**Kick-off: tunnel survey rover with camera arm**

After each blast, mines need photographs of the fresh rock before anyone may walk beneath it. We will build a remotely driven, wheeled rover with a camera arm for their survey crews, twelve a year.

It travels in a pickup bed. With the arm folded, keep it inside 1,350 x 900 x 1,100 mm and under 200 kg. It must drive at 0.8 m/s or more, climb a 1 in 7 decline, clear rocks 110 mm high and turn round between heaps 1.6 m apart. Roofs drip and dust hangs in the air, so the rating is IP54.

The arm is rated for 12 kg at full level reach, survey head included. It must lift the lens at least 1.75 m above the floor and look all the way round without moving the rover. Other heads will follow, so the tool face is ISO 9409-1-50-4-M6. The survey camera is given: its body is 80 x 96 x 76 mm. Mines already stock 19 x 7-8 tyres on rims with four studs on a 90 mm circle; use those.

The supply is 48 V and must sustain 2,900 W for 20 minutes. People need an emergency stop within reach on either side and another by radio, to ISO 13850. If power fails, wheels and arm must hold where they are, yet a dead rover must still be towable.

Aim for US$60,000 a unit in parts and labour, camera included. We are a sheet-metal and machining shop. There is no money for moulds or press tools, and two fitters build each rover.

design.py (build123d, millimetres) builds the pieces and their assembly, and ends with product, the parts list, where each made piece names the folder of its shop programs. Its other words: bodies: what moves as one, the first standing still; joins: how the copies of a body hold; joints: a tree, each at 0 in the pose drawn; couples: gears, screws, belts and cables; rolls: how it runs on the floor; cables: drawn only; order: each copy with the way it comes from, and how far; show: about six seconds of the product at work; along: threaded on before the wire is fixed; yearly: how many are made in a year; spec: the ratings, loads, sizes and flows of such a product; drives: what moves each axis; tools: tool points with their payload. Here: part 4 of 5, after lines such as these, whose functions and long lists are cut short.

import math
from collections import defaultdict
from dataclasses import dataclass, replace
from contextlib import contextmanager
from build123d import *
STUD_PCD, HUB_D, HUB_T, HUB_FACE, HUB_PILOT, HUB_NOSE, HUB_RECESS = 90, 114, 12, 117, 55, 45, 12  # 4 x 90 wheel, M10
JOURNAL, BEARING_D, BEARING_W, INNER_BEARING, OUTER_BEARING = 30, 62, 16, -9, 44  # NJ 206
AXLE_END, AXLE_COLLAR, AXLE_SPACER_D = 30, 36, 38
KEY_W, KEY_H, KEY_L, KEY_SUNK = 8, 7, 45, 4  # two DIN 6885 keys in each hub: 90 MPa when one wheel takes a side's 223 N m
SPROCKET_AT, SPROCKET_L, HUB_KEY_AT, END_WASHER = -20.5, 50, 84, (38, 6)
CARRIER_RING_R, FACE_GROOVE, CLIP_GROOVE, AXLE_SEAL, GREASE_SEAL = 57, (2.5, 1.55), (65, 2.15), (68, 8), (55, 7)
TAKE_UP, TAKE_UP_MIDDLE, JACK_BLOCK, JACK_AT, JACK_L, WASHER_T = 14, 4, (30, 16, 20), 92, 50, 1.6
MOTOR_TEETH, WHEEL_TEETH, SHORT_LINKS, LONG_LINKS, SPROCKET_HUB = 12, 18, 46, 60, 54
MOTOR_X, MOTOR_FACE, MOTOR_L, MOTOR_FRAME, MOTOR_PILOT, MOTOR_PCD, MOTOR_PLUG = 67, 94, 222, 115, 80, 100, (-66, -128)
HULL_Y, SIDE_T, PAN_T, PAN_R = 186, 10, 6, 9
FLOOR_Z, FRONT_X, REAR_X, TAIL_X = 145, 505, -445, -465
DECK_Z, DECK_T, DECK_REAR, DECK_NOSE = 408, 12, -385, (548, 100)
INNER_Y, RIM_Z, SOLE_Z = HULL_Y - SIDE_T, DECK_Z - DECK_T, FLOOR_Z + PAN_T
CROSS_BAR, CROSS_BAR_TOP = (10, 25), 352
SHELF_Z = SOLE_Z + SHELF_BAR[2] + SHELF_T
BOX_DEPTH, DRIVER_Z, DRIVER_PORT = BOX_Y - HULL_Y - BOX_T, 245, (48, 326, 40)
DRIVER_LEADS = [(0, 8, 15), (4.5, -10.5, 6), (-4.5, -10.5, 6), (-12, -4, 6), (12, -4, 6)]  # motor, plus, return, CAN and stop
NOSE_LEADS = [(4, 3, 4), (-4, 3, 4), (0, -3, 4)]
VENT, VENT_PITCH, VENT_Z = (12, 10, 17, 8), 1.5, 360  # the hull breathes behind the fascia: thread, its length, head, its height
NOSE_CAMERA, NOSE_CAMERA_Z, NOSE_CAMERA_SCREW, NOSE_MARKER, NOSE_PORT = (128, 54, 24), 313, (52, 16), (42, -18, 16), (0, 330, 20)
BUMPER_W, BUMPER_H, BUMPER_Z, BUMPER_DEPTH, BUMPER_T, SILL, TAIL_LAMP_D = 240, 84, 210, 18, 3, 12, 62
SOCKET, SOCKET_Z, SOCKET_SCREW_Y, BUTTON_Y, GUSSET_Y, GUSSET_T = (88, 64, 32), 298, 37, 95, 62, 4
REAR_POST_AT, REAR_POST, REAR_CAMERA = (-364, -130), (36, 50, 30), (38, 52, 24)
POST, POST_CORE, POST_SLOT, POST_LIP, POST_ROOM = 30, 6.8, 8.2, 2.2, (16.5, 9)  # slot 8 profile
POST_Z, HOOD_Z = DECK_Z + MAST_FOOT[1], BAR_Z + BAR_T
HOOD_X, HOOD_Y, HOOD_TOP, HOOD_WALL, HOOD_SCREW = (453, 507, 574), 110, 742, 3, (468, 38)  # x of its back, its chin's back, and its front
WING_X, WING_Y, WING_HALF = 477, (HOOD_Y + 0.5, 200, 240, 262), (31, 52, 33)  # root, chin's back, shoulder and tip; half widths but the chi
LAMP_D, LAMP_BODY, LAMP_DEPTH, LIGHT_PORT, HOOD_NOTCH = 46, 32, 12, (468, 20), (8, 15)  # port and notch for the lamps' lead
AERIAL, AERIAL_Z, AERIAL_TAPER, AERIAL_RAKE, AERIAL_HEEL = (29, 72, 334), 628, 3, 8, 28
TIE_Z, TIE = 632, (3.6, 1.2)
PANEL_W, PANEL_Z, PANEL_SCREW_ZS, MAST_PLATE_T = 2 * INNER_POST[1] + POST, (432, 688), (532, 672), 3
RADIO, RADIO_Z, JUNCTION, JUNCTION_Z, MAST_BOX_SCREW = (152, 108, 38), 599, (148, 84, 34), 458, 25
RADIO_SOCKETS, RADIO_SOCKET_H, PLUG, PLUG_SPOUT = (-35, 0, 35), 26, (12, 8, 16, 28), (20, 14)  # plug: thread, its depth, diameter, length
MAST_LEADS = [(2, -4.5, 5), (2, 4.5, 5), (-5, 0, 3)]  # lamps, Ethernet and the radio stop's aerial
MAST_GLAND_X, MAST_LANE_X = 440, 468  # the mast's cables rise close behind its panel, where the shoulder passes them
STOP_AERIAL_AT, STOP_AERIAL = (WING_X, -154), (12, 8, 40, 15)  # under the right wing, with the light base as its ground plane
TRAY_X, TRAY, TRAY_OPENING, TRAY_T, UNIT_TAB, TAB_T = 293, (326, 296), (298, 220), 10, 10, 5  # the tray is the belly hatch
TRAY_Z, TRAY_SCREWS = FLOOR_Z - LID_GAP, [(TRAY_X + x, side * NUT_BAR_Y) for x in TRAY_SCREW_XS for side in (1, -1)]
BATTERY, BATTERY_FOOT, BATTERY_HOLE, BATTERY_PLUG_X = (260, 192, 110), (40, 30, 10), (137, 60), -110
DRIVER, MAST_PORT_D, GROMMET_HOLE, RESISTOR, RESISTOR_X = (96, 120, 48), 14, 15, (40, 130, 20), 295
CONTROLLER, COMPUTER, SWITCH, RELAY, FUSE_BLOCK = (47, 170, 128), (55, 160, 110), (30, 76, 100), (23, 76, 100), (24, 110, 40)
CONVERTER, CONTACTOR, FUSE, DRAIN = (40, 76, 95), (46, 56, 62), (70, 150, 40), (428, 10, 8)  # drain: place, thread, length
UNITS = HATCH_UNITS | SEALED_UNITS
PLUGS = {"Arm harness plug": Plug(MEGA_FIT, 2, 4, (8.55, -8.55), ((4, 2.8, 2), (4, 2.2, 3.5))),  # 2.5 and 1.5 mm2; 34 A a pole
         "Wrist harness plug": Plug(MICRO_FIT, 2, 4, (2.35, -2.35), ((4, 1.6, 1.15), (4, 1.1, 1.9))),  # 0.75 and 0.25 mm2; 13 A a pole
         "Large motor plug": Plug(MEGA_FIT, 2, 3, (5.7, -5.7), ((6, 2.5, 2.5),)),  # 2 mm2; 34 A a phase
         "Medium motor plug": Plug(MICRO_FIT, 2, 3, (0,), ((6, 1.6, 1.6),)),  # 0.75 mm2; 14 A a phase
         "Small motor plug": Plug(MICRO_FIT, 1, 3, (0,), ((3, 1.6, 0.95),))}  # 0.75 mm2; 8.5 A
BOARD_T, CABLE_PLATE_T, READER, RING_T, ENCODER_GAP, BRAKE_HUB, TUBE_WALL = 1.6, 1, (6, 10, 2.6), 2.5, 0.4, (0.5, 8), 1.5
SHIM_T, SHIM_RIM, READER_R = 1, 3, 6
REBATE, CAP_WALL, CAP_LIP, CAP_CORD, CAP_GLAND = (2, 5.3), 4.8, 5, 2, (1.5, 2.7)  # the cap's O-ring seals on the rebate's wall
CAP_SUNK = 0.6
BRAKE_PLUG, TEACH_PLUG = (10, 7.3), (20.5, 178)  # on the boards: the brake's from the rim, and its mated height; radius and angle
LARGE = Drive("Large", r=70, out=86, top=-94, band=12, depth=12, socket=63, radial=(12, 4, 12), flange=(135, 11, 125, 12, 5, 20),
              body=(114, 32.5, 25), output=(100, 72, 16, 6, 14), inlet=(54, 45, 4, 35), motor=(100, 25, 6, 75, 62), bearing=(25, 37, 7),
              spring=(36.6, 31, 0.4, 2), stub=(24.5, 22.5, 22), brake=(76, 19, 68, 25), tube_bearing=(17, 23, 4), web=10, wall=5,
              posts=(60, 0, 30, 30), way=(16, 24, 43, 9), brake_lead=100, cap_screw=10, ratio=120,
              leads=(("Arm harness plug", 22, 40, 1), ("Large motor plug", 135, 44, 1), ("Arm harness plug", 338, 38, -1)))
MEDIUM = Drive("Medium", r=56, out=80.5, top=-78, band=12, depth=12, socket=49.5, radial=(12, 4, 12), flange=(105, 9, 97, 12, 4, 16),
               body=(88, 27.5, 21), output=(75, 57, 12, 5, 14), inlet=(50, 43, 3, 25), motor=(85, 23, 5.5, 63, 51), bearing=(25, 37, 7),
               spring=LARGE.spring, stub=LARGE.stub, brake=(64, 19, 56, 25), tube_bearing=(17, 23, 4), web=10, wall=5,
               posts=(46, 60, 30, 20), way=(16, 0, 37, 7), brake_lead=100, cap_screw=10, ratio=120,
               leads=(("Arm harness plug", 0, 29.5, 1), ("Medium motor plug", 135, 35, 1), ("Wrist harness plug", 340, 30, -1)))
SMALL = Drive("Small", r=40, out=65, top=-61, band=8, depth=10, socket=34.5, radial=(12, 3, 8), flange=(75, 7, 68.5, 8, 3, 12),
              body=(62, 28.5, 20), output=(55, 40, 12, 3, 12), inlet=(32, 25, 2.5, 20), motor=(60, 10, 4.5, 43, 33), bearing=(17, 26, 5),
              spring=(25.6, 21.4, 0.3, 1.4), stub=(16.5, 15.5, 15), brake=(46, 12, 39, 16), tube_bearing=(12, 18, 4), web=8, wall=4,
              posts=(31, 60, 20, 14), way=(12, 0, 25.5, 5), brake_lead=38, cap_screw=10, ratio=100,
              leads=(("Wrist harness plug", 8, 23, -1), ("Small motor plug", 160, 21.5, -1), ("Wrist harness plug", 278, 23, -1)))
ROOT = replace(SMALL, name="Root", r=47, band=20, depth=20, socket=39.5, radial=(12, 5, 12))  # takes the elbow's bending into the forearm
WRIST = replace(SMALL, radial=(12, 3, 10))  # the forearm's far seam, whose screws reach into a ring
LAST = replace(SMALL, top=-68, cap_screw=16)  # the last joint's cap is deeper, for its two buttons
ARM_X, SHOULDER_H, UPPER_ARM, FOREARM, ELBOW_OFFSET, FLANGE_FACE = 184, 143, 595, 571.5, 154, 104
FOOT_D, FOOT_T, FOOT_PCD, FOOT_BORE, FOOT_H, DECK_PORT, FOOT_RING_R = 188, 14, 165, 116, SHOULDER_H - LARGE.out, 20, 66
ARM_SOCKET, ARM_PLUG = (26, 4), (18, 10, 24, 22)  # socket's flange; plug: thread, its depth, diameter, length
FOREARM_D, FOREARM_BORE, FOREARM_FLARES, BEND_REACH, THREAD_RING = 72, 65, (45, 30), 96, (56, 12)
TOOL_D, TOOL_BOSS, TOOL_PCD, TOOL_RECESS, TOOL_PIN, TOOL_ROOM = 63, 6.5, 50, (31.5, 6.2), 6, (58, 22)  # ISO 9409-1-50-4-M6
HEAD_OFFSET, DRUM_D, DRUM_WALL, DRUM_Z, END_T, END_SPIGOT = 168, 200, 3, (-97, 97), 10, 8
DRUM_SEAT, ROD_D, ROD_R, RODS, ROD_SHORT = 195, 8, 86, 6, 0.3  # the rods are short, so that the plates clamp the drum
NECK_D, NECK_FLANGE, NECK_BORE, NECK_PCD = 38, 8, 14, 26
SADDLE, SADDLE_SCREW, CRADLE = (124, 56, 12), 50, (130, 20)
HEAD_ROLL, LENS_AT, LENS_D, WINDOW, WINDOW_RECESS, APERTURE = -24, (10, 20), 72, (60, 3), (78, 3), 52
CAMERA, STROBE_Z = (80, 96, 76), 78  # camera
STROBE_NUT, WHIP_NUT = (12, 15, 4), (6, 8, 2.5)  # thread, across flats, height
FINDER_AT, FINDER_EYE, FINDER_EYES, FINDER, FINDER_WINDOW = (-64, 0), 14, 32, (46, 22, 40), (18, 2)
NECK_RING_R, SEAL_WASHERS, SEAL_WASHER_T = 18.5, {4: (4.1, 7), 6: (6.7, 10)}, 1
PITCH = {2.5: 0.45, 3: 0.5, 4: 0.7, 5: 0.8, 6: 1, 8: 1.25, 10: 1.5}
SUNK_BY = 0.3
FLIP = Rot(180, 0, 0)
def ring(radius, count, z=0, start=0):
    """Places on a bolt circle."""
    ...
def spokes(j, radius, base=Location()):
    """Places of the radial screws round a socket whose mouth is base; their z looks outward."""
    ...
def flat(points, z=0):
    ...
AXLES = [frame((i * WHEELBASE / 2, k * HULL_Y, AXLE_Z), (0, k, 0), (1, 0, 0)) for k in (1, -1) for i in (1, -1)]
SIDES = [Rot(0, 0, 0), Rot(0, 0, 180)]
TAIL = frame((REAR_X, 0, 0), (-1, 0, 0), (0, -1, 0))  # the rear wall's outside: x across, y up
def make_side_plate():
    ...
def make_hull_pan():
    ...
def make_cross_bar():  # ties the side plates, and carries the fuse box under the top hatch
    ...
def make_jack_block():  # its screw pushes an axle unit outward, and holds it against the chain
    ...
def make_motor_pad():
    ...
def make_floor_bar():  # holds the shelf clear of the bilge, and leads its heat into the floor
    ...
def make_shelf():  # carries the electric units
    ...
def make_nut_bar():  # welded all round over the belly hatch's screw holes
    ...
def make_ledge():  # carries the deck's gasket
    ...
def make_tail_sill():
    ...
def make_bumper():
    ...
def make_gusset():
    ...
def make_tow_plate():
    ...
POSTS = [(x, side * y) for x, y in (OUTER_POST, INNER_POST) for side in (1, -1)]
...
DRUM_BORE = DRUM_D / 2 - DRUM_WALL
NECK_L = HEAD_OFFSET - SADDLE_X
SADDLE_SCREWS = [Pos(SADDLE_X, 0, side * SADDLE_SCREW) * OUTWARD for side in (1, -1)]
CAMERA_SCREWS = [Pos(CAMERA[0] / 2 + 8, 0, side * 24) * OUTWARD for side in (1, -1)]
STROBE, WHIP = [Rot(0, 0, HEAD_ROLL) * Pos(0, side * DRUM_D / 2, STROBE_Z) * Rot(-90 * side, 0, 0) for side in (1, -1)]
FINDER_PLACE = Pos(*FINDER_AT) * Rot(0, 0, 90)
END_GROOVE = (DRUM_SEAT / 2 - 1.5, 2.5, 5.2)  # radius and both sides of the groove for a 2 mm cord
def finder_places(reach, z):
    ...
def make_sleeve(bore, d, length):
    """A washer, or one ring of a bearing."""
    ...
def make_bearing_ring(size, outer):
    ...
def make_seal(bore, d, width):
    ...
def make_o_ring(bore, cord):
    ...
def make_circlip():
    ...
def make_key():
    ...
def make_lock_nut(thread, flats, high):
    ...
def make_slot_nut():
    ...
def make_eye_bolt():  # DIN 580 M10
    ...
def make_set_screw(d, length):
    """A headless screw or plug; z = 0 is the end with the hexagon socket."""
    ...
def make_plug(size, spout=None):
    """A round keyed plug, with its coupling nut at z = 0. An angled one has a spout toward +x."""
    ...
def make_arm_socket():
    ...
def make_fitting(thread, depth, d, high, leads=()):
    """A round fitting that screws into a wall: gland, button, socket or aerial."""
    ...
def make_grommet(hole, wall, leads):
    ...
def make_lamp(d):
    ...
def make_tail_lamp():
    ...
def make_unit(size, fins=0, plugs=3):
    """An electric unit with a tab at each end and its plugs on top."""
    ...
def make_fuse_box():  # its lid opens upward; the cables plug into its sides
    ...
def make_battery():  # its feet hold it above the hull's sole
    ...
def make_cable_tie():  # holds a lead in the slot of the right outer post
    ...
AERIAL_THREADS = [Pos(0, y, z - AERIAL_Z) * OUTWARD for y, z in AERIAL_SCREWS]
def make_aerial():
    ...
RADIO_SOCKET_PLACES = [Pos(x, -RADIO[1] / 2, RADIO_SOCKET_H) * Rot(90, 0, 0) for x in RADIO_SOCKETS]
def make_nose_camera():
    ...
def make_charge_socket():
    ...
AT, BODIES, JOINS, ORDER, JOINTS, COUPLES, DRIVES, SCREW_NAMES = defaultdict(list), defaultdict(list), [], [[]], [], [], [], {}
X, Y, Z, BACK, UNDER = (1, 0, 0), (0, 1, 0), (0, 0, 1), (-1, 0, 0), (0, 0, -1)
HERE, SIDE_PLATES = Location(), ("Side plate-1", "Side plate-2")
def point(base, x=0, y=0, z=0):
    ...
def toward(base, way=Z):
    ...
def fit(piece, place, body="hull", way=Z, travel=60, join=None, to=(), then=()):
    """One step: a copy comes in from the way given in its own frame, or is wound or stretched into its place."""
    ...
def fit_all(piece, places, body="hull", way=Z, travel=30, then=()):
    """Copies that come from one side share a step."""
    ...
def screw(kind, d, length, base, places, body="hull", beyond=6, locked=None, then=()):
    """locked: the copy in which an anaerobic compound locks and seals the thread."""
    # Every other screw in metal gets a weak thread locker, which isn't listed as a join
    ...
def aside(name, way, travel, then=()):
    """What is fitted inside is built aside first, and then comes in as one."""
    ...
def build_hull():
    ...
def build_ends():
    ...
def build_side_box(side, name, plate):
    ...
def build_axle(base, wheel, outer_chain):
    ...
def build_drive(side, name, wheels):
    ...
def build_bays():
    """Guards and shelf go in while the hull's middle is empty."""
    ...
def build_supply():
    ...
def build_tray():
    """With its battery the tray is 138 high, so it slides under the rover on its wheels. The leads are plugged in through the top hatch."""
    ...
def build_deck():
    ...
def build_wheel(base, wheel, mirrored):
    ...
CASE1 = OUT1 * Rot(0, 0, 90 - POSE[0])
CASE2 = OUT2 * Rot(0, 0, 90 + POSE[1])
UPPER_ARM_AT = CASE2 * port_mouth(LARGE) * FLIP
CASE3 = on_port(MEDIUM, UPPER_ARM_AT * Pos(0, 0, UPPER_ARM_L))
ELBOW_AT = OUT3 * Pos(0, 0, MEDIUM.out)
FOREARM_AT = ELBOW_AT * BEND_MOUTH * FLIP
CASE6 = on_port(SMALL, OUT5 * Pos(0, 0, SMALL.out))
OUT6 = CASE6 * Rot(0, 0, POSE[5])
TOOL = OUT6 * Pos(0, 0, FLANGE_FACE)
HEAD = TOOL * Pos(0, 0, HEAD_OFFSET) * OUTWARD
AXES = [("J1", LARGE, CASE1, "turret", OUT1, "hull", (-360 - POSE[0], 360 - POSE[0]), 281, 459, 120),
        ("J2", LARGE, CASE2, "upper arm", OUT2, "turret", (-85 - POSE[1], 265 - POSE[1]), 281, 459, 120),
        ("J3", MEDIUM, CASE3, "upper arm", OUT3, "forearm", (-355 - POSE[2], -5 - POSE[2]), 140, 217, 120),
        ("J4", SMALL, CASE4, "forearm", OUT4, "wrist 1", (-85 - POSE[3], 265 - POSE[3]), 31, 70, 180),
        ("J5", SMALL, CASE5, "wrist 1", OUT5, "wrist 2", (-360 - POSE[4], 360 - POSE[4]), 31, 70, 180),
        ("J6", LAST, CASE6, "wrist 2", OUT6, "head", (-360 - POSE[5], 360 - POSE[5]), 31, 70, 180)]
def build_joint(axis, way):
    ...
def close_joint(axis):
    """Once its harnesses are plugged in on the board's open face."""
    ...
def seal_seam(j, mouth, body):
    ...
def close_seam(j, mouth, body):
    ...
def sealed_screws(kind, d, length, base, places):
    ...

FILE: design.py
def build_head():
    flange = fit("Tool flange", OUT6 * Pos(0, 0, SMALL.out), "head")
    screw("Sunk", 3, 10, HERE, spokes(SMALL, SMALL.r - SUNK_BY, OUT6 * Pos(0, 0, SMALL.out))[::2], "head")
    fit_all("Tool socket", [OUT6 * Pos(0, 0, SMALL.out) * place for place in TOOL_FITTINGS], "head")
    fit("Tool dowel", TOOL * Pos(TOOL_PCD / 2, 0, -6), "head", join="press", to=[flange])
    with aside("neck", toward(TOOL), 60):
        neck = fit("Neck", TOOL, "head")
        fit("Neck O-ring", TOOL * Pos(0, 0, FACE_GROOVE[1] / 2), "head", UNDER)
    screw("Cap", 6, 16, TOOL, ring(TOOL_PCD / 2, 4, NECK_FLANGE, 45), "head")
    # The saddle, beacon and aerial are bedded in polyurethane sealant.
    saddle = fit("Saddle", TOOL * Pos(0, 0, NECK_L), "head", join="glue", to=[neck])
    screw("Cap", 4, 14, TOOL, ring(NECK_PCD / 2, 4, NECK_L + SADDLE[2] - 5), "head")
    with aside("drum", toward(HEAD, BACK), 12):
        drum = fit("Drum", HEAD, "head", join="glue", to=[saddle])
        for piece, place, (_, flats, _) in (("Strobe", STROBE, STROBE_NUT), ("Whip aerial", WHIP, WHIP_NUT)):
            fit(piece, HEAD * place, "head", join="glue", to=[drum])
            fit(f"{piece} nut", HEAD * place * Pos(0, 0, math.sqrt(DRUM_BORE ** 2 - flats ** 2 / 3) - DRUM_D / 2) * FLIP, "head", travel=20)
    with aside("camera", toward(HEAD), 260):
        fit("Cradle", HEAD, "head")
        fit("Camera", HEAD, "head", BACK)
        screw("Cap", 5, 16, HEAD, CAMERA_SCREWS, "head")
    sealed_screws("Cap", 6, 25, HEAD, SADDLE_SCREWS)
    front, rear = HEAD * Pos(0, 0, DRUM_Z[1]), HEAD * Pos(0, 0, DRUM_Z[0]) * FLIP
    cord = Pos(0, 0, -sum(END_GROOVE[1:]) / 2)
    with aside("head back", toward(HEAD, UNDER), 260):
        fit("Back plate", rear, "head")
        fit("Head O-ring", rear * cord, "head", "opened")
        fit_all("Tie rod", [HEAD * place for place in ring(ROD_R, RODS, 0, 30)], "head")
        sealed_screws("Button", 4, 20, rear, ring(ROD_R, RODS, END_T, 30))
    with aside("head front", toward(HEAD), 70):
        plate = fit("Lens plate", front, "head")
        fit("Head O-ring", front * cord, "head", "opened")
        fit("Window", front * Pos(*LENS_AT, END_T - WINDOW_RECESS[1] - WINDOW[1]), "head", join="glue", to=[plate])
        for place in finder_places(FINDER_EYES / 2, END_T - FINDER_WINDOW[1] - 0.5):
            fit("Finder window", front * place, "head", join="glue", to=[plate])
        fit("Range finder", front * FINDER_PLACE, "head", UNDER)
        screw("Cap", 3, 8, front, [place * FLIP for place in finder_places(FINDER[0] / 2 + 4, -3)], "head")
    sealed_screws("Button", 4, 20, front, ring(ROD_R, RODS, END_T, 30))


def build_arm():
    """The foot is screwed down while it is bare; the joints follow from the deck outward."""
    j1, j2, j3, j4, j5, j6 = AXES
    with aside("foot", Z, 40):
        fit("Foot", FOOT)
        fit("Foot O-ring", FOOT * Pos(0, 0, FACE_GROOVE[1] / 2), way=UNDER)
    screw("Cap", 8, 25, FOOT, ring(FOOT_PCD / 2, 4, FOOT_T, 45), locked="Deck-1")
    fit("Arm plug", FOOT * Pos(0, 0, ARM_SOCKET[1]))  # on the slack end of J1's harness
    with aside("arm", Z, 40):
        build_joint(j1, Z)
        build_joint(j2, toward(CASE1, X))
        close_seam(LARGE, CASE1 * port_mouth(LARGE), "turret")
        close_joint(j1)
        with aside("upper arm tube", toward(UPPER_ARM_AT), 60):
            fit("Upper arm", UPPER_ARM_AT, "upper arm")
            seal_seam(LARGE, UPPER_ARM_AT * FLIP, "upper arm")
            seal_seam(MEDIUM, UPPER_ARM_AT * Pos(0, 0, UPPER_ARM_L), "upper arm")
        close_seam(LARGE, CASE2 * port_mouth(LARGE), "upper arm")
        build_joint(j3, toward(UPPER_ARM_AT))
        close_seam(MEDIUM, CASE3 * port_mouth(MEDIUM), "upper arm")
        with aside("forearm", toward(CASE3), 20):
            elbow = fit("Elbow", ELBOW_AT, "forearm")
            forearm = fit("Forearm", FOREARM_AT, "forearm", join="glue", to=[elbow])  # retaining compound takes up the spigot's play
            close_seam(ROOT, ELBOW_AT * BEND_MOUTH, "forearm")
            fit("Thread ring", FOREARM_AT * Pos(0, 0, FOREARM_L), "forearm", join="glue", to=[forearm])
            seal_seam(WRIST, FOREARM_AT * Pos(0, 0, FOREARM_L), "forearm")
            for axis, seam in ((j4, WRIST), (j5, SMALL), (j6, SMALL)):
                build_joint(axis, toward(axis[2], BACK))
                close_seam(seam, axis[2] * port_mouth(SMALL), axis[3])
            close_joint(j5)
            close_joint(j6)
        close_seam(MEDIUM, ELBOW_AT, "forearm")
        for axis in (j2, j3, j4):
            close_joint(axis)
    close_seam(LARGE, FOOT * FOOT_MOUTH, "hull")


WHEELS = ["front left wheel", "rear left wheel", "front right wheel", "rear right wheel"]
build_hull()
build_ends()
DRIVEN = [(wheel, build_axle(base, wheel, outer)) for base, wheel, outer in zip(AXLES, WHEELS, (False, True, True, False))]
build_side_box(1, "left", SIDE_PLATES[0])
build_side_box(-1, "right", SIDE_PLATES[1])
build_bays()
build_drive(SIDES[0], "left", DRIVEN[:2])
build_drive(SIDES[1], "right", DRIVEN[:1:-1])
build_supply()
build_deck()
build_tray()
build_arm()
build_head()
ROLLING = [build_wheel(base, wheel, "right" in wheel) for base, wheel in zip(AXLES, WHEELS)]

# ---------------------------------------------------------------- cables

# Every lead is cut to length and tied down each 100, over or inside the chain guards. Only the battery's three have 60 to spare, which
# stands inside the guards. That slack, the ties and the hull's plugs aren't drawn
# The arm's cores are threaded with bare crimp contacts, which then snap into their keyed plugs. Through each tube and hub they lie in a
# braided PTFE sleeve, which isn't drawn
CABLES = []
PLUS, RETURN, BUS, STOP_LINE, LOW_VOLTS = "orange rubber", "black rubber", "blue rubber", "yellow rubber", "red rubber"
MAIN_CORE, DRIVER_CORE = 10, 6  # outsides of single cores of 25 and 6 mm2
POWER_Z, LOOM_Z, AFT_Z = CROSS_BAR_TOP + 14, 384, 345  # levels of the looms: from the fuse box, to the bow, and to the tail


def on(body, base, *corners):
    return [(body, (base * Pos(*corner)).position) for corner in corners]


def hull(*corners):
    return on("hull", HERE, *corners)


def rounded(stops, r):
    """From plug to plug by way of corners, each rounded."""
    ways = [(b - a).normalized() for (_, a), (_, b) in zip(stops, stops[1:])]
    points = [(*stops[0], ways[0])]
    for (body, corner), a, b in zip(stops[1:], ways, ways[1:]):
        half = math.radians(a.get_angle(b)) / 2
        if half < 0.01:
            points.append((body, corner, a))
        else:
            crown = corner + (b - a).normalized() * (r / math.cos(half) - r)
            points += [(body, corner - a * r * math.tan(half), a), (body, crown, (a + b).normalized()), (body, corner + b * r * math.tan(half), b)]
    return [*points, (*stops[-1], ways[-1])]


def lay(d, points, finish):
    CABLES.append({"d": d, "finish": finish, "through": [[body, [round(v, 2) for v in at], [round(v, 4) for v in way]] for body, at, way in points]})


def cable(d, stops, finish=RETURN):
    lay(d, rounded(stops, 3.1 * d), finish)


def harness(name, stops, finishes=(PLUS, PLUS, RETURN, RETURN, BUS, BUS, STOP_LINE, STOP_LINE)):
    """The cores of one plug, which lie together round one way."""
    plug = PLUGS[name]
    points = rounded(stops, plug.bend)
    cores = [(d, r, 360 * (k + layer / 2) / count) for layer, (count, d, r) in enumerate(plug.cores) for k in range(count)]
    for (d, r, angle), finish in zip(cores, finishes):
        last, core = points[0][2], []
        side = (Plane((0, 0, 0), z_dir=last).x_dir * r).rotate(Axis((0, 0, 0), last), angle)
        for body, at, way in points:
            side, last = side - (last + way) * (side.dot(way) / (1 + last.dot(way))), way
            core.append((body, at + side, way))
        lay(d, core, finish)


def riser(unit, plug, z, copy=0, shift=0):
    """From a plug of a unit on the shelf up to a loom."""
    (_, width, high), places = UNITS[unit]
    x, y = places[copy][0] + shift, places[copy][1] + plug * width / 4
    return hull((x, y, SHELF_Z + high + 8), (x, y, z))


def link(d, z, start, end, finish, *via):
    """Between two units on the shelf, at height z."""
    cable(d, riser(*start[:2], z, *start[2:]) + hull(*[(x, y, z) for x, y in via]) + riser(*end[:2], z, *end[2:])[::-1], finish)


def loom(start, y, x):
    """From a riser's top aslant to the lane at y, and along the hull's side as far as x."""
    top = start[-1][1]
    return start + hull((top.X + math.copysign((y - top.Y) / 2, x - top.X), y, top.Z), (x, y, top.Z))


def terminal(y, x):
    """From the fuse box's front or rear face as far as x."""
    return hull((math.copysign(FUSE[0] / 2 + 4, x), y, POWER_Z), (x, y, POWER_Z))


def battery_lead(y, z):
    x = TRAY_X + BATTERY_PLUG_X
    return hull((x, y, TRAY_Z + BATTERY_FOOT[2] + BATTERY[2] + 8), (x, y, z))


def driver_way(side, lead, inside, plug, loop):
    """From so far inside the hull through its side, round a loop in the side box, to a place on the plugs of that side's driver."""
    x, z, face = DRIVER_PORT[0] + DRIVER_LEADS[lead][0], DRIVER_PORT[1] + DRIVER_LEADS[lead][1], HULL_Y + DRIVER[2] + 8
    return hull((x, side * (INNER_Y - inside), z), (x, side * (face + loop), z), (plug[0], side * (face + loop), DRIVER_Z + plug[1]),
                (plug[0], side * face, DRIVER_Z + plug[1]))


def wire_power():
    for side, finish in ((1, PLUS), (-1, RETURN)):
        cable(MAIN_CORE, battery_lead(9 * side, POWER_Z) + terminal(9 * side, 60)[:1], finish)
        cable(DRIVER_CORE, terminal(5 * side, -60)[:1] + riser("Arm controller", 20 * side / CONTROLLER[1], POWER_Z)[::-1], finish)
        x, y, z = REAR_X + 40, -4 * side, 346 + 4 * side  # charging
        cable(DRIVER_CORE, loom(terminal(62 + y, y / 2 - 60), 130 + y, -380 - y)
              + hull((x, 80, z), (x, y, z), (x, y, SOCKET_Z + 4), (REAR_X + 20, y, SOCKET_Z + 4)), finish)
    for side, copy, converter in ((-1, 0, "Converter 24 V"), (1, 1, "Converter 12 V")):
        cable(MAIN_CORE, loom(terminal(44 * side, -72), 113 * side, -362) + riser("Contactor", side, POWER_Z, copy)[::-1], PLUS)
        cable(7, loom(terminal(28 * side, -78), 100 * side, -316) + riser(converter, 0, POWER_Z)[::-1], LOW_VOLTS)
        link(7, 323, (converter, -side), ("Fuse block", 0.75 * side), LOW_VOLTS)
    link(MAIN_CORE, 300, ("Contactor", 1), ("Contactor", -1, 1), PLUS)
    cable(DRIVER_CORE, loom(riser("Arm controller", 1.75, LOOM_Z), 108, 220) + hull((RESISTOR_X, 80, 348), (RESISTOR_X, 0, 348),
                                                                                     (RESISTOR_X, 0, RIM_Z - RESISTOR[2] - 8)), PLUS)
    for side in (1, -1):
        end = side * (FUSE[1] / 2 + 4)
        for lead, x, plug, loop, finish in ((1, 22, (3, -3), 38, PLUS), (2, 12, (-3, 3), 24, RETURN)):
            drop = hull((x, end, POWER_Z), (x, end + 20 * side, POWER_Z), (x, end + (50 - x) * side, DRIVER_PORT[1] + DRIVER_LEADS[lead][1]))
            cable(DRIVER_CORE, drop + driver_way(side, lead, x + 6, plug, loop), finish)
        motor = on("hull", SIDES[side < 0] * MOTOR, (0, *MOTOR_PLUG), (0, MOTOR_PLUG[0], MOTOR_PLUG[1] + 45))
        across = hull((22, -50, 314)) if side < 0 else []  # under the cross bar
        cable(DRIVER_LEADS[0][2], motor + across + driver_way(side, 0, 70, (-DRIVER[1] / 4, 0), 95))


def wire_control():
    link(4, 332, ("Fuse block", 0.35), ("Computer", 0, 0, -4), LOW_VOLTS)
    link(4, 320, ("Fuse block", 1.2), ("Ethernet switch", -1, 0, -4), LOW_VOLTS)
    link(4, 320, ("Fuse block", -0.35), ("Safety relay", 1.6, 0, -4), LOW_VOLTS)
    link(3, 350, ("Safety relay", 1, 0, -4), ("Contactor", 0, 1), STOP_LINE, (-310, -4))
    link(3, 338, ("Safety relay", 0.4, 0, -4), ("Contactor", 0), STOP_LINE, (-340, -38))
    link(5, 332, ("Computer", 1, 0, -4), ("Ethernet switch", -1, 0, 4), BUS)
    link(5, 352, ("Ethernet switch", 0, 0, 4), ("Arm controller", 1.4), BUS)
    link(5, 352, ("Safety relay", 1, 0, 4), ("Arm controller", -0.6), STOP_LINE)
    for port, plug, lane, z in zip(STOP_PORTS, (-0.8, 0.4), (-124, -110), (370, 360)):  # under the other looms to both stop buttons
        cable(4, loom(riser("Safety relay", plug, LOOM_Z, 0, 4), lane, 290) + hull((345, lane, z), (345, port[1], z), (*port, z), (*port, DECK_Z)),
              STOP_LINE)
    for side in (1, -1):  # both pass under the cross bar
        cable(6, loom(riser("Computer", side, 338, 0, 4), 150 * side, -100) + hull((-50, 150 * side, 322))
              + driver_way(side, 3, 26, (DRIVER[1] / 4 - 3, 3), 52), BUS)
        across = hull((-232, 10, 346)) if side > 0 else []
        cable(6, loom(riser("Safety relay", 1.6 * side, 346, 0, 4) + across, 136 * side, -100) + hull((-50, 136 * side, 322))
              + driver_way(side, 4, 40, (DRIVER[1] / 4 + 3, -3), 66), STOP_LINE)


def wire_ends():
    lamps = [on("hull", lamp, (0, 0, -LAMP_DEPTH - 16), (0, 0, -LAMP_DEPTH)) for lamp in CHEEK_LAMPS]
    for (y, rise, d), end in zip(NOSE_LEADS, lamps + [on("hull", NOSE_SEAT, (0, 0, -26), (0, 0, 0))]):
        z, side = NOSE_PORT[1] + rise, -1 if y < 0 else 1
        start = loom(riser("Fuse block", 1.7 * side, LOOM_Z), 138 * side, 445) if y else loom(riser("Ethernet switch", 1, LOOM_Z, 0, -4), 128, 430)
        cable(d, start + hull((FRONT_X - 30, 60 * side, z), (FRONT_X - 30, y, z), (FRONT_X + 18, y, z)) + end)
    cable(4, riser("Fuse block", 0, 262) + hull((REAR_X + 25, 0, 262), (REAR_X + 25, 0, BUMPER_Z))
          + on("hull", TAIL, (0, BUMPER_Z, BUMPER_DEPTH - LAMP_DEPTH)))
    reset, power = [on("hull", TAIL, (side * BUTTON_Y, SOCKET_Z, -24), (side * BUTTON_Y, SOCKET_Z, -PAN_T)) for side in (-1, 1)]
    cable(4, riser("Safety relay", -0.2, 357, 0, -4) + hull((-277, -45, 357), (-277, 80, 357), (-365, BUTTON_Y, 325)) + reset, STOP_LINE)
    cable(4, loom(battery_lead(-45, POWER_Z), -155, -340) + hull((-390, -140, 335), (-412, -BUTTON_Y, 322)) + power, LOW_VOLTS)
    wheels, arm = loom(riser("Safety relay", -1, AFT_Z, 0, -4), -104, -350), loom(riser("Arm controller", -1.7, 355), -118, -350)
    for start, x, y in ((wheels, REAR_X + 43, 4), (arm, REAR_X + 34, -4)):  # brake releases
        cable(4, start + hull((x, -80, 325), (x, -45, SOCKET_Z - 4), (x, y, SOCKET_Z - 4), (REAR_X + 20, y, SOCKET_Z - 4)), STOP_LINE)
    cable(4, loom(riser("Computer", -1, 374, 0, -4), REAR_POST_AT[1], REAR_POST_AT[0]) + hull((*REAR_POST_AT, DECK_Z + REAR_POST[2])), BUS)


def wire_mast():
    def behind(port, x):
        """From x through the mast's panel to the junction box, or to a plug of the radio."""
        depth = MAST_PLATE_T + (RADIO_SOCKET_H - PLUG_SPOUT[1]) * (port > 1)
        return on("hull", PANEL_FACE, (*MAST_PORTS[port], x - PANEL_FACE.position.X), (*MAST_PORTS[port], depth))

    def gland(lead, unit, plug, shift, lane, z, rise):
        """Along a lane to the bow, across at height z, and up through the mast's gland."""
        x, y, _ = MAST_LEADS[lead]
        return loom(riser(unit, plug, LOOM_Z, 0, shift), lane, 360) + hull((MAST_GLAND_X + x, lane, z), (MAST_GLAND_X + x, y, z),
                                                                           (MAST_GLAND_X + x, y, DECK_Z + rise))

    def leads(lamp, reach, *ways):
        """From the back of a lamp: one lead toward each of two neighbours."""
        (a, b), across = [Vector(way) for way in ways], Vector(toward(lamp, X))
        first = math.copysign(3, (a - b).dot(across))
        return [on("hull", lamp, (x, 0, -LAMP_DEPTH - reach), (x, 0, -LAMP_DEPTH)) for x in (first, -first)]

    cable(5, gland(0, "Fuse block", -1.25, 0, -131, 366, JUNCTION_Z - DECK_Z) + behind(0, MAST_LANE_X), LOW_VOLTS)
    cable(5, gland(1, "Ethernet switch", 1, 4, 119, 378, 33) + hull((MAST_LANE_X, 12, DECK_Z + 62)) + behind(3, MAST_LANE_X), BUS)
    (x, y), under, level = POSTS[1], HOOD_Z - STOP_AERIAL[1], DECK_Z + 40  # the stop aerial's lead rises in the right outer post's slot
    slot, clear = y - POST / 2 + 2, y - POST / 2 - 12
    cable(3, gland(2, "Safety relay", -0.2, 4, -117, LOOM_Z, 40)
          + hull((x - 24, clear, level), (x, clear, level), (x, slot, level + 25), (x, slot, TIE_Z + 8), (x, clear, under - 32),
                 (*STOP_AERIAL_AT, under - 12), (*STOP_AERIAL_AT, under)))
    for port, z in zip((2, 4), AERIAL_PLATE_SCREWS):  # into the aerial's inner side
        cable(3, behind(port, MAST_LANE_X + 4)[::-1] + hull((MAST_LANE_X + 4, MAST_PORTS[port][0], z[1] - 12))
              + on("hull", AERIAL_FACE, (AERIAL[1] / 2 + 18, z[1], -8), (AERIAL[1] / 2, z[1], -8)))
    # The lamps' lead comes up to the middle lamp, and goes on to each side: front lamp, top lamp, and through the notch to the wing.
    middle, *sides = HOOD_LAMPS
    cable(4, behind(1, MAST_LANE_X)[::-1] + hull((*LIGHT_PORT, HOOD_Z + 22), (HOOD_X[1], 12, HOOD_Z + 12))
          + on("hull", middle, (0, 8, -LAMP_DEPTH - 14), (0, 8, -LAMP_DEPTH)), LOW_VOLTS)
    for start, front, top, wing, side in zip(leads(middle, 14, Y, (0, -1, 0)), sides[:2], sides[2:], WINGS, (1, -1)):
        notch = hull(*[(WING_X, side * (HOOD_Y + y), HOOD_Z + z) for y, z in ((-24, 11), (6, 11), (26, 17.5), (64, 17.5))])
        (a, b), (c, d) = leads(front, 14, middle.position, top.position), leads(top, 22, X, BACK)
        cable(4, start[::-1] + a, LOW_VOLTS)
        cable(4, b[::-1] + c, LOW_VOLTS)
        cable(4, d[::-1] + notch + on("hull", wing * WING_LAMP, (0, 0, -LAMP_DEPTH - 12), (0, 0, -LAMP_DEPTH)), LOW_VOLTS)


def from_plug(axis, lead):
    """Out of a plug on a joint's board, as far as its first corner."""
    _, j, case, body, *_ = axis
    name, place, corner = plug_lines(j)[lead]
    return on(body, case, (place * Pos(0, 0, PLUGS[name].high / 2)).position, corner)


def through_tube(axis, loop, shift=0):
    """Over the tube's end, so far inside the cable plate, and through it to the hub."""
    _, j, case, body, out, other, *_ = axis
    return on(body, case, (0, shift, j.plate + loop)) + on(other, out, (0, shift, j.out - 12))

def tube_way(axis):
    _, j, case, body, *_ = axis
    name, _, corner = plug_lines(j)[2]
    loop = PLUGS[name].bundle + 0.3
    return from_plug(axis, 2) + on(body, case, (corner.X / 2, corner.Y / 2, j.plate + loop)) + through_tube(axis, loop)


def notch_way(axis, lead, z):
    """From a plug through its notch in the board's rim as far as z."""
    _, j, case, body, *_ = axis
    corner = plug_lines(j)[lead][2]
    return from_plug(axis, lead) + on(body, case, (corner.X, corner.Y, z))


def port_way(axis):
    """From the board through the port's hole and along its slot to the port's axis."""
    _, j, case, body, *_ = axis
    middle = (j.motor[0] / 2 + 3 + j.port - j.depth) / 2
    return notch_way(axis, 0, j.slot_end - 5) + on(body, case, (middle, j.way[1] * 0.85, j.slot_end * 0.85), (middle, 0, 0))


def wire_arm():
    j1, j2, j3, j4, j5, j6 = AXES
    arm, wrist = "Arm harness plug", "Wrist harness plug"
    cable(MAIN_CORE, loom(riser("Arm controller", 0.9, 378), 96, 130) + hull((ARM_X, 70, 360), (ARM_X, 0, 360), (ARM_X, 0, RIM_Z)), PLUS)
    harness(arm, on("hull", FOOT, (0, 0, ARM_SOCKET[1] + ARM_PLUG[3])) + tube_way(j1)[::-1])
    harness(arm, port_way(j1) + tube_way(j2)[::-1])
    harness(arm, port_way(j2)[:-1] + on("upper arm", UPPER_ARM_AT, (0, 0, 90), (0, 0, UPPER_ARM_L - 90)) + port_way(j3)[-2::-1])
    harness(wrist, tube_way(j3) + on("forearm", ELBOW_AT, (0, 0, 35), (35, 0, BEND_RISE), (BEND_REACH + FOREARM_L / 2, 0, BEND_RISE))
            + port_way(j4)[::-1])
    harness(wrist, tube_way(j4) + port_way(j5)[::-1])
    harness(wrist, tube_way(j5) + port_way(j6)[::-1])
    back = -CAMERA[2] / 2
    harness(wrist, tube_way(j6) + on("head", HEAD, (DRUM_BORE - 11, 0, 0), (DRUM_BORE - 11, 26, 0), (CAMERA[0] / 2, 26, 0)), (PLUS, RETURN))
    for end, reach in ((STROBE * Pos(0, 0, -8), 14), (WHIP * Pos(0, 0, -6), 14), (Pos(0, 0, DRUM_Z[1] - FINDER[2]) * FINDER_PLACE, 16)):
        x, y, _ = Vector(end.position.X, end.position.Y).normalized() * 25
        cable(2, on("head", HEAD * end, (0, 0, 0), (0, 0, -reach))
              + on("head", HEAD, (x * 2.9, y * 2.9, 20), (x * 2.9, y * 2.9, back - 14), (x, y, back - 14), (x, y, back)))
    (x, middle, z), flange = ring(TEACH_PLUG[0], 1, LAST.board - BOARD_T, TEACH_PLUG[1])[0].position, OUT6 * Pos(0, 0, SMALL.out)
    for side, socket_place in zip((1, -1), TOOL_FITTINGS):
        cable(2, on(j6[3], CASE6, (x + 1.5, middle + 1.1 * side, z), (x + 1.5, middle + 1.1 * side, LAST.plate + 1.5))
              + through_tube(j6, 1.5, 3.3 * side) + on("head", flange, (0, 3.3 * side, socket_place.position.Z))
              + on("head", flange * socket_place, (0, 0, -16), (0, 0, -8)))
        for y, finish in ((-0.6, RETURN), (0.6, LOW_VOLTS)):  # both leads of a teach button, round the cable plate's arm
            level, beside, pin = LAST.top + 8, 7 * side + y, middle + 2 * side + y
            cable(1, on(j6[3], CASE6, (8 * side, y, LAST.top + CAP_SUNK + 3), (8 * side, y, level), (x, beside, level), (x, beside, LAST.plate + 2),
                        (x - 0.5, pin, z - 7), (x - 0.5, pin, z)), finish)
    for axis in AXES:
        _, j, case, body, *_ = axis
        third = j.posts[2] / 3
        harness(j.leads[1][0], notch_way(axis, 1, j.board + third)
                + on(body, case * lead_hole(j), (0, 0, 2 - third), (0, 0, j.stack_foot - j.motor[2] - j.floor)), [LOW_VOLTS] * 6)
        plug, rim, face, coil = j.board_r - BRAKE_PLUG[0], j.board_r - 1.7, j.board - BOARD_T, j.floor - 6
        over = face - BRAKE_PLUG[1] - 4
        cable(1.2, on(body, case * Rot(0, 0, j.brake_lead), (plug, 0, face), (plug, 0, over), (rim, 0, over), (rim, 0, coil),
                      (j.brake[0] / 2, 0, coil)), BUS)


wire_power()
wire_control()
wire_ends()
wire_mast()
wire_arm()


# ---------------------------------------------------------------- what each piece is

# The castings are used as cast, and the axles are turned from bar that comes hardened and tempered.
SHEET, BAR, CAST, NYLON = "aluminium 5052-H32", "aluminium 6061-T6", "aluminium A356", "PA12"
WHITE, GREY, RED, BLACK, SILVER = "#e8e8e6 paint", "#b4b6ba paint", "#7d1626 paint", "#17181a paint", "aluminium"
FOAM, BAND = ("foam", "dark grey rubber"), ("silicone", "light grey rubber")  # the foam is closed-cell EPDM
MADE = {
    "Hull pan": (SHEET, WHITE), "Side plate": (SHEET, WHITE), "Tail sill": (BAR, WHITE), "Bumper": (SHEET, WHITE), "Gusset": (SHEET, WHITE),
    "Floor bar": (BAR, WHITE), "Motor pad": (SHEET, WHITE), "Cross bar": (BAR, WHITE), "Tow plate": (BAR, SILVER),
    "Deck": (BAR, SILVER), "Deck gasket": FOAM, "Hatch": (SHEET, WHITE), "Hatch gasket": FOAM,
    "Rail": (SHEET, WHITE), "Rear post": (BAR, SILVER), "Tray": (BAR, SILVER),
    "Side box half": (SHEET, "#2b2b2e paint"), "Side box face": (SHEET, "#58575b paint"), "Side box strip": (SHEET, "#58575b paint"),
    "Box pillar": (BAR, SILVER), "Fascia": (NYLON, "#66748c paint"), "Brow": (NYLON, BLACK), "Brow window": ("acrylic", "black plastic"),
    "Axle": ("alloy steel 42CrMo4", "steel"), "Axle housing": (BAR, SILVER), "Wheel hub": ("steel C45", "zinc steel"), "Centre plate": (BAR, SILVER),
    "Nut guard": (NYLON, "#d0281e paint"), "Motor bracket": ("structural steel S355", "zinc steel"), "Jack block": (BAR, WHITE),
    "Mast post": ("aluminium 6063-T6", SILVER), "Mast foot": (BAR, BLACK), "Aerial plate": (SHEET, BLACK), "Mast panel": (SHEET, BLACK),
    "Light base": (SHEET, BLACK), "Light hood": (NYLON, BLACK), "Hood wing": (NYLON, BLACK),
    "Foot": (BAR, GREY), "Upper arm": (BAR, GREY), "Elbow": (CAST, GREY), "Forearm": (BAR, GREY), "Tool flange": (BAR, SILVER),
    "Last cap": (NYLON, GREY),
    "Neck": (BAR, BLACK), "Saddle": (BAR, BLACK), "Drum": (BAR, BLACK), "Back plate": (BAR, BLACK), "Lens plate": (BAR, BLACK),
    "Tie rod": (BAR, SILVER), "Cradle": (BAR, SILVER), "Nut bar": (BAR, WHITE), "Ledge": (BAR, WHITE), "Hatch frame": (SHEET, SILVER),
    "Tray frame": (SHEET, SILVER), "Tray gasket": FOAM, "End washer": ("stainless steel 304", "stainless steel"),
    "Axle spacer": ("steel C45", "steel"), "Thread ring": (BAR, SILVER), "Root band": BAND,
    "Shelf": (SHEET, SILVER), "Chain guard": (SHEET, SILVER), "Chain cover": (SHEET, SILVER), "Heat block": (BAR, SILVER),
}
for j in (LARGE, MEDIUM, SMALL):
    MADE |= {f"{j.name} housing": (CAST, RED), f"{j.name} cap": (NYLON, GREY), f"{j.name} band": BAND,
             f"{j.name} hub": (BAR, SILVER), f"{j.name} cable tube": ("stainless steel 304", "stainless steel"),
             f"{j.name} rotor shaft": ("aluminium 7075-T6", SILVER),
             f"{j.name} board": ("FR4", "green"), f"{j.name} cable plate": ("stainless steel 304", "stainless steel")}


def bought(name, material, finish, grams, threads=None, **more):
    return {"bought": name, "material": material, "finish": finish, "grams": grams, **({"threads": threads} if threads else {}), **more}


def threads(places, d, depth, male=False, pitch=None):
    return [{"male": male, "d": d, "pitch": pitch or PITCH[d], "from": point(place), "to": point(place, z=-depth)} for place in places]


def in_base(holes, d, depth):
    return threads([place * FLIP for place in flat(holes)], d, depth)


GEARMOTOR = "geared brushless servo motor 48 V 1 kW, 50 to 1, 149 N m, 60 rpm, shaft 30 with two keyways, with spring brake and encoder"
WHEEL, STOP = "ATV wheel: knobby tyre 19 x 7-8 on a steel rim 8 x 5.5, 4 x 90", "emergency stop station, 2 NC, twist release, IP67"
AXLE_BEARING = "cylindrical roller bearing NJ 206 E, 30 x 62 x 16, 36.5 kN static"
BOX_HOLES = [(MAST_BOX_SCREW, 0), (-MAST_BOX_SCREW, 0)]
BOUGHT = {
    "Tyre": bought(WHEEL, "rubber NR", "black rubber", 4300), "Rim": bought(WHEEL, "steel", BLACK, 2100),
    "Wheel nut": bought("capped wheel nut M10", "steel", "#e8862a paint", 19, threads([FLIP], 10, 15)),
    "Axle bearing inner ring": bought(AXLE_BEARING, "bearing steel", "steel", 65),
    "Axle bearing outer ring": bought(AXLE_BEARING, "bearing steel", "steel", 140),
    "Grease seal": bought("rotary shaft seal 38 x 55 x 7, type A, nbr", "rubber", "black rubber", 15),
    "Axle circlip": bought("bore circlip DIN 472 62 x 2, groove 65 x 2.15", "spring steel", "blackened spring steel", 12, flexible=True),
    "Axle seal": bought("rotary shaft seal 45 x 68 x 8, type AS, nbr", "rubber", "black rubber", 25),
    "Axle O-ring": {"bought": "ORING 112x2"}, "Foot O-ring": {"bought": "ORING 130x2"}, "Head O-ring": {"bought": f"ORING {2 * END_GROOVE[0]:g}x2"},
    "Neck O-ring": {"bought": f"ORING {2 * NECK_RING_R - 2:g}x2"}, "Washer M8": {"bought": "ISO7089 M8"}, "Jack nut": {"bought": "ISO4032 M8"},
    "Jack screw": bought(f"flat-point set screw M8 x {JACK_L}, stainless A2", "stainless steel", "stainless steel", 16,
                         threads([HERE], 8, JACK_L, True)),
    "Key": bought(f"parallel key DIN6885 A 8 x 7 x {KEY_L}, steel C45", "steel C45", "bright steel", 19),
    "Wheel sprocket": bought(f"sprocket 12B-1, {WHEEL_TEETH} teeth, hardened, bore 30 with two keyways", "steel C45", "blackened steel", 1180),
    "Motor sprocket": bought(f"double sprocket for two 12B-1 chains, {MOTOR_TEETH} teeth, hardened, bore 30 with two keyways", "steel C45",
                             "blackened steel", 900),
    "Short chain": bought(f"self-lubricating roller chain 12B-1, simplex, {SHORT_LINKS} pitches", "steel", "grey steel", 1010),
    "Long chain": bought(f"self-lubricating roller chain 12B-1, simplex, {LONG_LINKS} pitches", "steel", "grey steel", 1310),
    "Gearmotor": bought(GEARMOTOR, "steel", BLACK, 8200, threads(ring(MOTOR_PCD / 2, 4, 0, 45), 10, 16)),
    "Gearmotor shaft": bought(GEARMOTOR, "steel", "bright steel", 620, threads([Pos(0, 0, MOTOR_SPROCKET + SPROCKET_L - 0.5)], 8, 22)),
    "Wheel driver": bought("sealed brushless servo driver IP66, 48 V, 30 A, 60 A peak, with two-channel safe torque off and safe brake output, "
                           "24 V brake release input and brake resistor", "aluminium", "#27476e paint", 650),
    "Battery": bought("sealed lithium-ion battery IP67, 48 V 30 Ah, 100 A, 200 A peak, with plugged leads, protection board, thermistor, fuse and "
                      "remote switch input", "ABS", "#1d3f73 plastic", 10500),
    "Arm controller": bought("DC robot arm controller 48 V, 30 A, 60 A peak, with 56 V brake chopper, two-channel stop input, two monitored stop "
                             "outputs, 24 V brake release input and terminated CAN port", "aluminium", GREY, 1100),
    "Brake resistor": bought("aluminium-housed brake resistor 3.3 ohm 200 W, with thermal switch", "aluminium", SILVER, 280),
    "Fuse block": bought("covered blade fuse block 32 V with two feeds and return bar: 3, 3 and 3 A on 24 V; 7.5, 2, 2 and 2 A on 12 V", "PA6",
                         "black plastic", 130),
    "Computer": bought("fanless computer 24 V 45 W, with inertial unit", "aluminium", BLACK, 1300),
    "Ethernet switch": bought("Ethernet switch, 8 ports, 24 V 46 W, with 40 W of passive 24 V power over Ethernet", "steel", "#27476e paint", 400),
    "Safety relay": bought("two-channel safety relay 24 V, five outputs, with 915 MHz radio stop receiver and aerial socket", "PC",
                           "yellow plastic", 260),
    "Stop aerial": bought("low-profile aerial 915 MHz, M12 stud, with coaxial lead", "ASA", "black plastic", 35, threads([HERE], 12, 8, True, 1)),
    "Converter 24 V": bought("DC converter 48 V to 24 V, 10 A", "aluminium", SILVER, 520),
    "Converter 12 V": bought("DC converter 48 V to 12 V, 15 A", "aluminium", SILVER, 520),
    "Contactor": bought("sealed DC contactor 48 V 150 A, 24 V coil, with precharge", "PA6", "black plastic", 380),
    "Main fuse": bought("fuse box 58 V with return bar: 100 A main fuse, two 10 A branches, three switched branches of 40 A, and a 30 A "
                        "charge branch with blocking diode", "PA6", "black plastic", 520),
    "Drain plug": bought("hexagon socket drain plug M10 x 1, stainless A2", "stainless steel", "stainless steel", 4,
                         threads([HERE], 10, DRAIN[2], True, 1)),
    "Vent": bought("screw-in membrane vent M12 x 1.5 with O-ring, IP68, 4 l/min at 70 mbar", "PA6", "black plastic", 3,
                   threads([HERE], *VENT[:2], True, VENT_PITCH)),
    "Arm socket": bought("sealed keyed panel socket M20, IP67, 2 x 40 A and 4 x 5 A", "brass", "nickel", 45,
                         threads([HERE], 20, DECK_T, True, 1.5) + threads([Pos(0, 0, ARM_SOCKET[1] + ARM_PLUG[1])], *ARM_PLUG[:2], True, 1)),
    "Arm plug": bought("sealed keyed plug with coupling nut, IP67, 2 x 40 A and 4 x 5 A", "brass", "nickel", 30,
                       threads([FLIP], *ARM_PLUG[:2], pitch=1)),
    "Angled plug": bought("sealed angled plug with M12 coupling nut", "brass", "nickel", 20, threads([FLIP], *PLUG[:2], pitch=1)),
    "Charging socket": bought("sealed charging socket with lid, 60 V 30 A, and two pairs of poles for 24 V brake releases", "PA6",
                              "black plastic", 140),
    "Hatch pull": bought("flush cup pull 56 x 36, stainless A2", "stainless steel", "stainless steel", 30),
    "Cable tie": bought("cable tie 200 x 3.6, weatherproof", "PA6", "white plastic", 0.6, flexible=True),
    "Gap pad": bought("soft thermal gap pad 12 x 40 x 1.9, 5 W/mK", "silicone", "grey rubber", 2.5),
    "Tail button": bought("sealed push button M16, momentary, 24 V", "stainless steel", "stainless steel", 25, threads([HERE], 16, 6, True, 1)),
    "Tow eye": bought("towing eye with M10 x 17 stud, 230 kg, stainless A2", "stainless steel", "stainless steel", 110,
                      threads([HERE], 10, 17, True)),
    "Lamp": bought("sealed LED dome lamp 46 mm, 12 V 5 W", "aluminium", "chrome", 55),
    "Tail lamp": bought("sealed LED dome lamp 62 mm, 12 V 5 W", "aluminium", "chrome", 80),
    "Driving camera": bought("sealed driving camera with two marker lamps, 24 V 6 W over Ethernet", "aluminium", BLACK, 210),
    "Rear camera": bought("sealed reversing camera, USB, 5 V 2 W", "aluminium", BLACK, 80),
    "Stop box": bought(STOP, "PC", "black plastic", 130, in_base(STOP_HOLES, 4, 10)), "Stop button": bought(STOP, "PC", "red plastic", 25),
    "Mast gland": bought("cable gland M20 x 1.5 with three-hole insert, IP68", "brass", "nickel", 35, threads([HERE], 20, 9, True, 1.5)),
    "Grommet": bought(f"sealing grommet for a {GROMMET_HOLE} mm hole, one cable, epdm", "rubber", "black rubber", 2),
    "Panel grommet": bought(f"grommet for a {MAST_PORT_D} mm hole in {MAST_PLATE_T} mm sheet, epdm", "rubber", "black rubber", 1),
    "Nose grommet": bought(f"sealing grommet for a {NOSE_PORT[2]} mm hole, three cables, epdm", "rubber", "black rubber", 3),
    "Side grommet": bought(f"sealing grommet for a {DRIVER_PORT[2]} mm hole, five cables, epdm", "rubber", "black rubber", 15),
    "Strobe nut": bought("panel nut M12 x 1", "brass", "nickel", 2.8, threads([FLIP], 12, STROBE_NUT[2], pitch=1)),
    "Whip aerial nut": bought("panel nut M6 x 0.75", "brass", "nickel", 0.6, threads([FLIP], 6, WHIP_NUT[2], pitch=0.75)),
    "Slot nut": bought("T-slot nut for profile, slot 8, M5", "mild steel", "zinc steel", 9, threads([HERE], 5, 5.5)),
    "Aerial": bought("sector panel aerial 2.4 and 5 GHz", "ASA", "white plastic", 750, threads(AERIAL_THREADS, 5, 10)),
    "Radio": bought("outdoor wireless access point, 24 V 12 W", "aluminium", "#8c8884 paint", 800,
                    in_base(BOX_HOLES, 5, 10) + threads([place * FLIP for place in RADIO_SOCKET_PLACES], *PLUG[:2], True, 1)),
    "Junction box": bought("sealed junction box with lamp fuse, 12 V 5 A", "PC", "black plastic", 450, in_base(BOX_HOLES, 5, 10)),
    "Foot dowel": {"bought": "ISO2338 6x16"}, "Tool dowel": {"bought": "ISO2338 6x12"},
    "Encoder reader": bought("magnetic encoder read head, surface mount, 3.3 V", "PBT", "black plastic", 0.5),
    "Cap button": bought("sealed teach button 8 mm", "stainless steel", "stainless steel", 2),
    "Tool socket": bought("circular socket M8 with cap", "brass", "black plastic", 5, threads([HERE], 8, 8, True, 1)),
    "Camera": bought("survey camera, 61 megapixel, with 21 mm lens and radio, 48 V 12 W", "aluminium", BLACK, 1050,
                     threads([Pos(-8, 0, 0) * place for place in CAMERA_SCREWS], 5, 10)),
    "Range finder": bought("laser range finder module, 5 V 1 W", "ABS", "black plastic", 45),
    "Window": bought("coated optical window 60 x 3", "glass", "clear", 21),
    "Finder window": bought("coated optical window 18 x 2", "glass", "clear", 1.3),
    **{f"Sealing washer M{d}": bought(f"bonded sealing washer M{d}, {bore} x {outside} x 1, nbr lip on a stainless ring", "stainless steel",
                                      "stainless steel", d / 16) for d, (bore, outside) in SEAL_WASHERS.items()},
    "Strobe": bought("sealed status beacon M12, 5 V 2 W", "PC", "black plastic", 22, threads([HERE], 12, 8, True, 1)),
    "Whip aerial": bought("stub aerial 5 GHz", "ABS", "black plastic", 6, threads([HERE], 6, 6, True, 0.75)),
}
BOUGHT |= {f"Standoff {length}": bought(f"male-female hexagon standoff M3 x {length} + 6, 5.5 across flats, brass", "brass", "brass",
                                        round(0.22 * length, 1),
                                        threads([HERE], 3, 6, True) + threads([Pos(0, 0, length)], 3, 8)) for length in (14, 20, 30)}
BOUGHT |= {name: bought(f"latched {plug.series[0]} plug and right-angle header, {plug.rows} x {plug.columns} poles", "PA6", "black plastic",
                        round(plug.width * plug.high / 35, 1)) for name, plug in PLUGS.items()}
for j, size, torque, motor_torque, grams in ((LARGE, 32, 281, 3.8, (1300, 1350, 550, 760, 260)), (MEDIUM, 25, 140, 2.3, (700, 520, 280, 450, 170)),
                                             (SMALL, 17, 31, 0.5, (340, 260, 130, 120, 45))):
    reducer = f"strain wave reducer, high-torque hollow unit {size} with crossed roller bearing, {j.ratio} to 1, {torque} N m continuous"
    motor = f"frameless torque motor {j.motor[0]} x {j.motor[1]}, bore {j.motor[4]}, {motor_torque} N m, 48 V"
    BOUGHT |= {
        f"{j.name} reducer": bought(reducer, "alloy steel", "grey steel", grams[0]),
        f"{j.name} reducer output": bought(reducer, "bearing steel", "bright steel", grams[1],
                                           threads(ring(j.output[1] / 2, j.output[2], j.out), j.output[3], 2 * j.output[3] + 1)),
        f"{j.name} wave generator": bought(reducer, "alloy steel", "bright steel", grams[2],
                                           threads([p * FLIP for p in ring(j.inlet[1] / 2, 4, j.shaft_top, 45)], j.inlet[2], 6.6)),
        f"{j.name} stator": bought(motor, "electrical steel", "copper", grams[3]),
        f"{j.name} magnet ring": bought(motor, "steel", "nickel", grams[4]),
        f"{j.name} output seal": bought(f"rotary shaft seal {j.output[0]} x {j.seal_seat} x {j.nose - j.seal:g}, type A, nbr", "rubber",
                                        "black rubber", j.r - 15),
        f"{j.name} cap O-ring": {"bought": f"ORING {j.cap_ring:g}x{CAP_CORD}"},
        f"{j.name} seam O-ring": {"bought": f"ORING {j.seam_ring:g}x{j.cord}"},
        f"{j.name} hub O-ring": {"bought": f"ORING {2 * j.hub_ring - 2:g}x2"}}
for j, torque, grams in ((LARGE, 5, 480), (MEDIUM, 3, 340), (SMALL, 0.6, 110)):
    brake = f"hollow spring-applied brake {torque} N m, 24 V, {j.brake[0]} x {j.brake[1]}"
    BOUGHT |= {f"{j.name} brake": bought(brake, "steel", "zinc steel", grams),
               f"{j.name} brake disc": bought(brake, "steel", "dark grey steel", grams / 10)}
for j, number, thin, grams, preload, pressed, washer in ((LARGE, 6805, 6703, 4, 60, 1.8, 0.95), (SMALL, 6803, 6701, 3, 40, 1.2, 0.37)):
    steady = f"ball bearing {thin}-2Z, " + " x ".join(map(str, j.tube_bearing))
    BOUGHT |= {
        f"{j.name} rotor bearing inner ring": {"bought": f"BEARING {number}"}, f"{j.name} rotor bearing outer ring": {"bought": f"BEARING {number}"},
        f"{j.name} tube bearing inner ring": bought(steady, "bearing steel", "steel", grams / 3),
        f"{j.name} tube bearing outer ring": bought(steady, "bearing steel", "steel", 2 * grams / 3),
        f"{j.name} motor encoder ring": bought(f"incremental magnetic encoder ring {j.tube + 16}, bore {j.stub[2]}", "steel", "black plastic", 8),
        f"{j.name} wave washer": bought(f"wave spring washer {j.spring[0]} x {j.spring[1]} x {j.spring[2]}, {preload} N at {j.spring[3]} high, free "
                                        f"height {j.spring[3] + pressed:g}", "spring steel", "blackened spring steel", washer, flexible=True),
        **{f"{j.name} {use} shim": bought(f"shim rings DIN 988, {seat} x {seat + 2 * SHIM_RIM}, a pack chosen from 0.3 to 1.7", "stainless steel",
                                          "stainless steel", round(0.074 * (seat + SHIM_RIM), 1))
           for use, seat in (("motor", j.stub[2]), ("joint", j.tube - 1))},
        f"{j.name} joint encoder ring": bought(f"absolute magnetic encoder ring {j.tube + 16}, bore {j.tube - 1}, 19 bit", "steel",
                                               "black plastic", 10)}


def copies(name, part):
    return [place * part for place in AT[name]]


if __name__ == "__main__":
    assembly = Compound(children=[
        *copies("Hull pan", make_hull_pan()),  # Hull pan
        *copies("Side plate", make_side_plate()),  # Side plate
        *copies("Tail sill", make_tail_sill()),  # Tail sill
        *copies("Bumper", make_bumper()),  # Bumper
        *copies("Gusset", make_gusset()),  # Gusset
        *copies("Floor bar", make_floor_bar()),  # Floor bar
        *copies("Motor pad", make_motor_pad()),  # Motor pad
        *copies("Nut bar", make_nut_bar()),  # Nut bar
        *copies("Cross bar", make_cross_bar()),  # Cross bar
        *copies("Jack block", make_jack_block()),  # Jack block
        *copies("Ledge", make_ledge()),  # Ledge
        *copies("Nose grommet", make_grommet(NOSE_PORT[2], PAN_T, NOSE_LEADS)),  # Nose grommet
        *copies("Vent", make_fitting(*VENT)),  # Vent
        *copies("Fascia", make_fascia()),  # Fascia
        *copies("Brow", make_brow()),  # Brow
        *copies("Brow window", make_brow_window()),  # Brow window
        *copies("Lamp", make_lamp(LAMP_D)),  # Lamp
        *copies("Driving camera", make_nose_camera()),  # Driving camera
        *copies("Grommet", make_grommet(GROMMET_HOLE, PAN_T, [(0, 0, 4)])),  # Grommet
        *copies("Tail lamp", make_tail_lamp()),  # Tail lamp
        *copies("Charging socket", make_charge_socket()),  # Charging socket
        *copies("Tail button", make_fitting(16, 6, 22, 5)),  # Tail button
        *copies("Tow plate", make_tow_plate()),  # Tow plate
        *copies("Tow eye", make_eye_bolt()),  # Tow eye
        *copies("Side grommet", make_grommet(DRIVER_PORT[2], SIDE_T, DRIVER_LEADS)),  # Side grommet
        *copies("Box pillar", make_box_pillar()),  # Box pillar
        *copies("Wheel driver", make_unit(DRIVER, 7)),  # Wheel driver
        *copies("Side box half", make_side_box_half()),  # Side box half
        *copies("Side box face", make_side_box_face()),  # Side box face
        *copies("Side box strip", make_side_box_strip()),  # Side box strip
        *copies("Axle housing", make_axle_housing()),  # Axle housing
        *copies("Axle", make_axle()),  # Axle
        *copies("Axle bearing inner ring", make_bearing_ring((JOURNAL, BEARING_D, BEARING_W), False)),  # Axle bearing inner ring
        *copies("Axle bearing outer ring", make_bearing_ring((JOURNAL, BEARING_D, BEARING_W), True)),  # Axle bearing outer ring
        *copies("Axle circlip", make_circlip()),  # Axle circlip
        *copies("Axle seal", make_seal(HUB_NOSE, *AXLE_SEAL)),  # Axle seal
        *copies("Grease seal", make_seal(AXLE_SPACER_D, *GREASE_SEAL)),  # Grease seal
        *copies("Key", make_key()),  # Key
        *copies("Wheel hub", make_wheel_hub()),  # Wheel hub
        *copies("End washer", make_end_washer()),  # End washer
        *copies("Wheel sprocket", make_sprocket(WHEEL_TEETH, [WHEEL_ROW])),  # Wheel sprocket
        *copies("Axle O-ring", make_o_ring(2 * CARRIER_RING_R - 2, 2)),  # Axle O-ring
        *copies("Washer M8", make_sleeve(8.4, 16, WASHER_T)),  # Washer M8
        *copies("Jack screw", make_set_screw(8, JACK_L)),  # Jack screw
        *copies("Jack nut", make_lock_nut(8, 13, 6.8)),  # Jack nut
        *copies("Axle spacer", make_axle_spacer()),  # Axle spacer
        *copies("Motor bracket", make_motor_bracket()),  # Motor bracket
        *copies("Gearmotor", make_gearmotor()),  # Gearmotor
        *copies("Gearmotor shaft", make_gearmotor_shaft()),  # Gearmotor shaft
        *copies("Motor sprocket", make_sprocket(MOTOR_TEETH, [row for _, _, row in CHAINS])),  # Motor sprocket
        *copies("Short chain", make_chain(*CHAINS[0][:2])),  # Short chain
        *copies("Long chain", make_chain(*CHAINS[1][:2])),  # Long chain
        *copies("Chain guard", make_chain_guard()),  # Chain guard
        *copies("Chain cover", make_chain_cover()),  # Chain cover
        *copies("Shelf", make_shelf()),  # Shelf
        *copies("Battery", make_battery()),  # Battery
        *copies("Tray", make_tray()),  # Tray
        *copies("Drain plug", make_set_screw(*DRAIN[1:])),  # Drain plug
        *copies("Tray frame", make_tray_frame()),  # Tray frame
        *copies("Tray gasket", make_tray_gasket()),  # Tray gasket
        *copies("Arm controller", make_unit(CONTROLLER, plugs=1)),  # Arm controller
        *copies("Computer", make_unit(COMPUTER, 11)),  # Computer
        *copies("Ethernet switch", make_unit(SWITCH)),  # Ethernet switch
        *copies("Safety relay", make_unit(RELAY, plugs=1)),  # Safety relay
        *copies("Converter 24 V", make_unit(CONVERTER, 5)),  # Converter 24 V
        *copies("Converter 12 V", make_unit(CONVERTER, 5)),  # Converter 12 V
        *copies("Contactor", make_unit(CONTACTOR)),  # Contactor
        *copies("Main fuse", make_fuse_box()),  # Main fuse
        *copies("Fuse block", make_unit(FUSE_BLOCK, plugs=1)),  # Fuse block
        *copies("Brake resistor", make_unit(RESISTOR)),  # Brake resistor
        *copies("Deck gasket", make_deck_gasket()),  # Deck gasket
        *copies("Deck", make_deck()),  # Deck
        *copies("Mast gland", make_fitting(20, 9, 26, 24, MAST_LEADS)),  # Mast gland
        *copies("Arm socket", make_arm_socket()),  # Arm socket
        *copies("Arm plug", make_plug(ARM_PLUG)),  # Arm plug
        *copies("Mast foot", make_mast_foot()),  # Mast foot
        *copies("Mast post", make_mast_post()),  # Mast post
        *copies("Slot nut", make_slot_nut()),  # Slot nut
        *copies("Aerial plate", make_aerial_plate()),  # Aerial plate
        *copies("Aerial", make_aerial()),  # Aerial
        *copies("Cable tie", make_cable_tie()),  # Cable tie
        *copies("Mast panel", make_mast_panel()),  # Mast panel
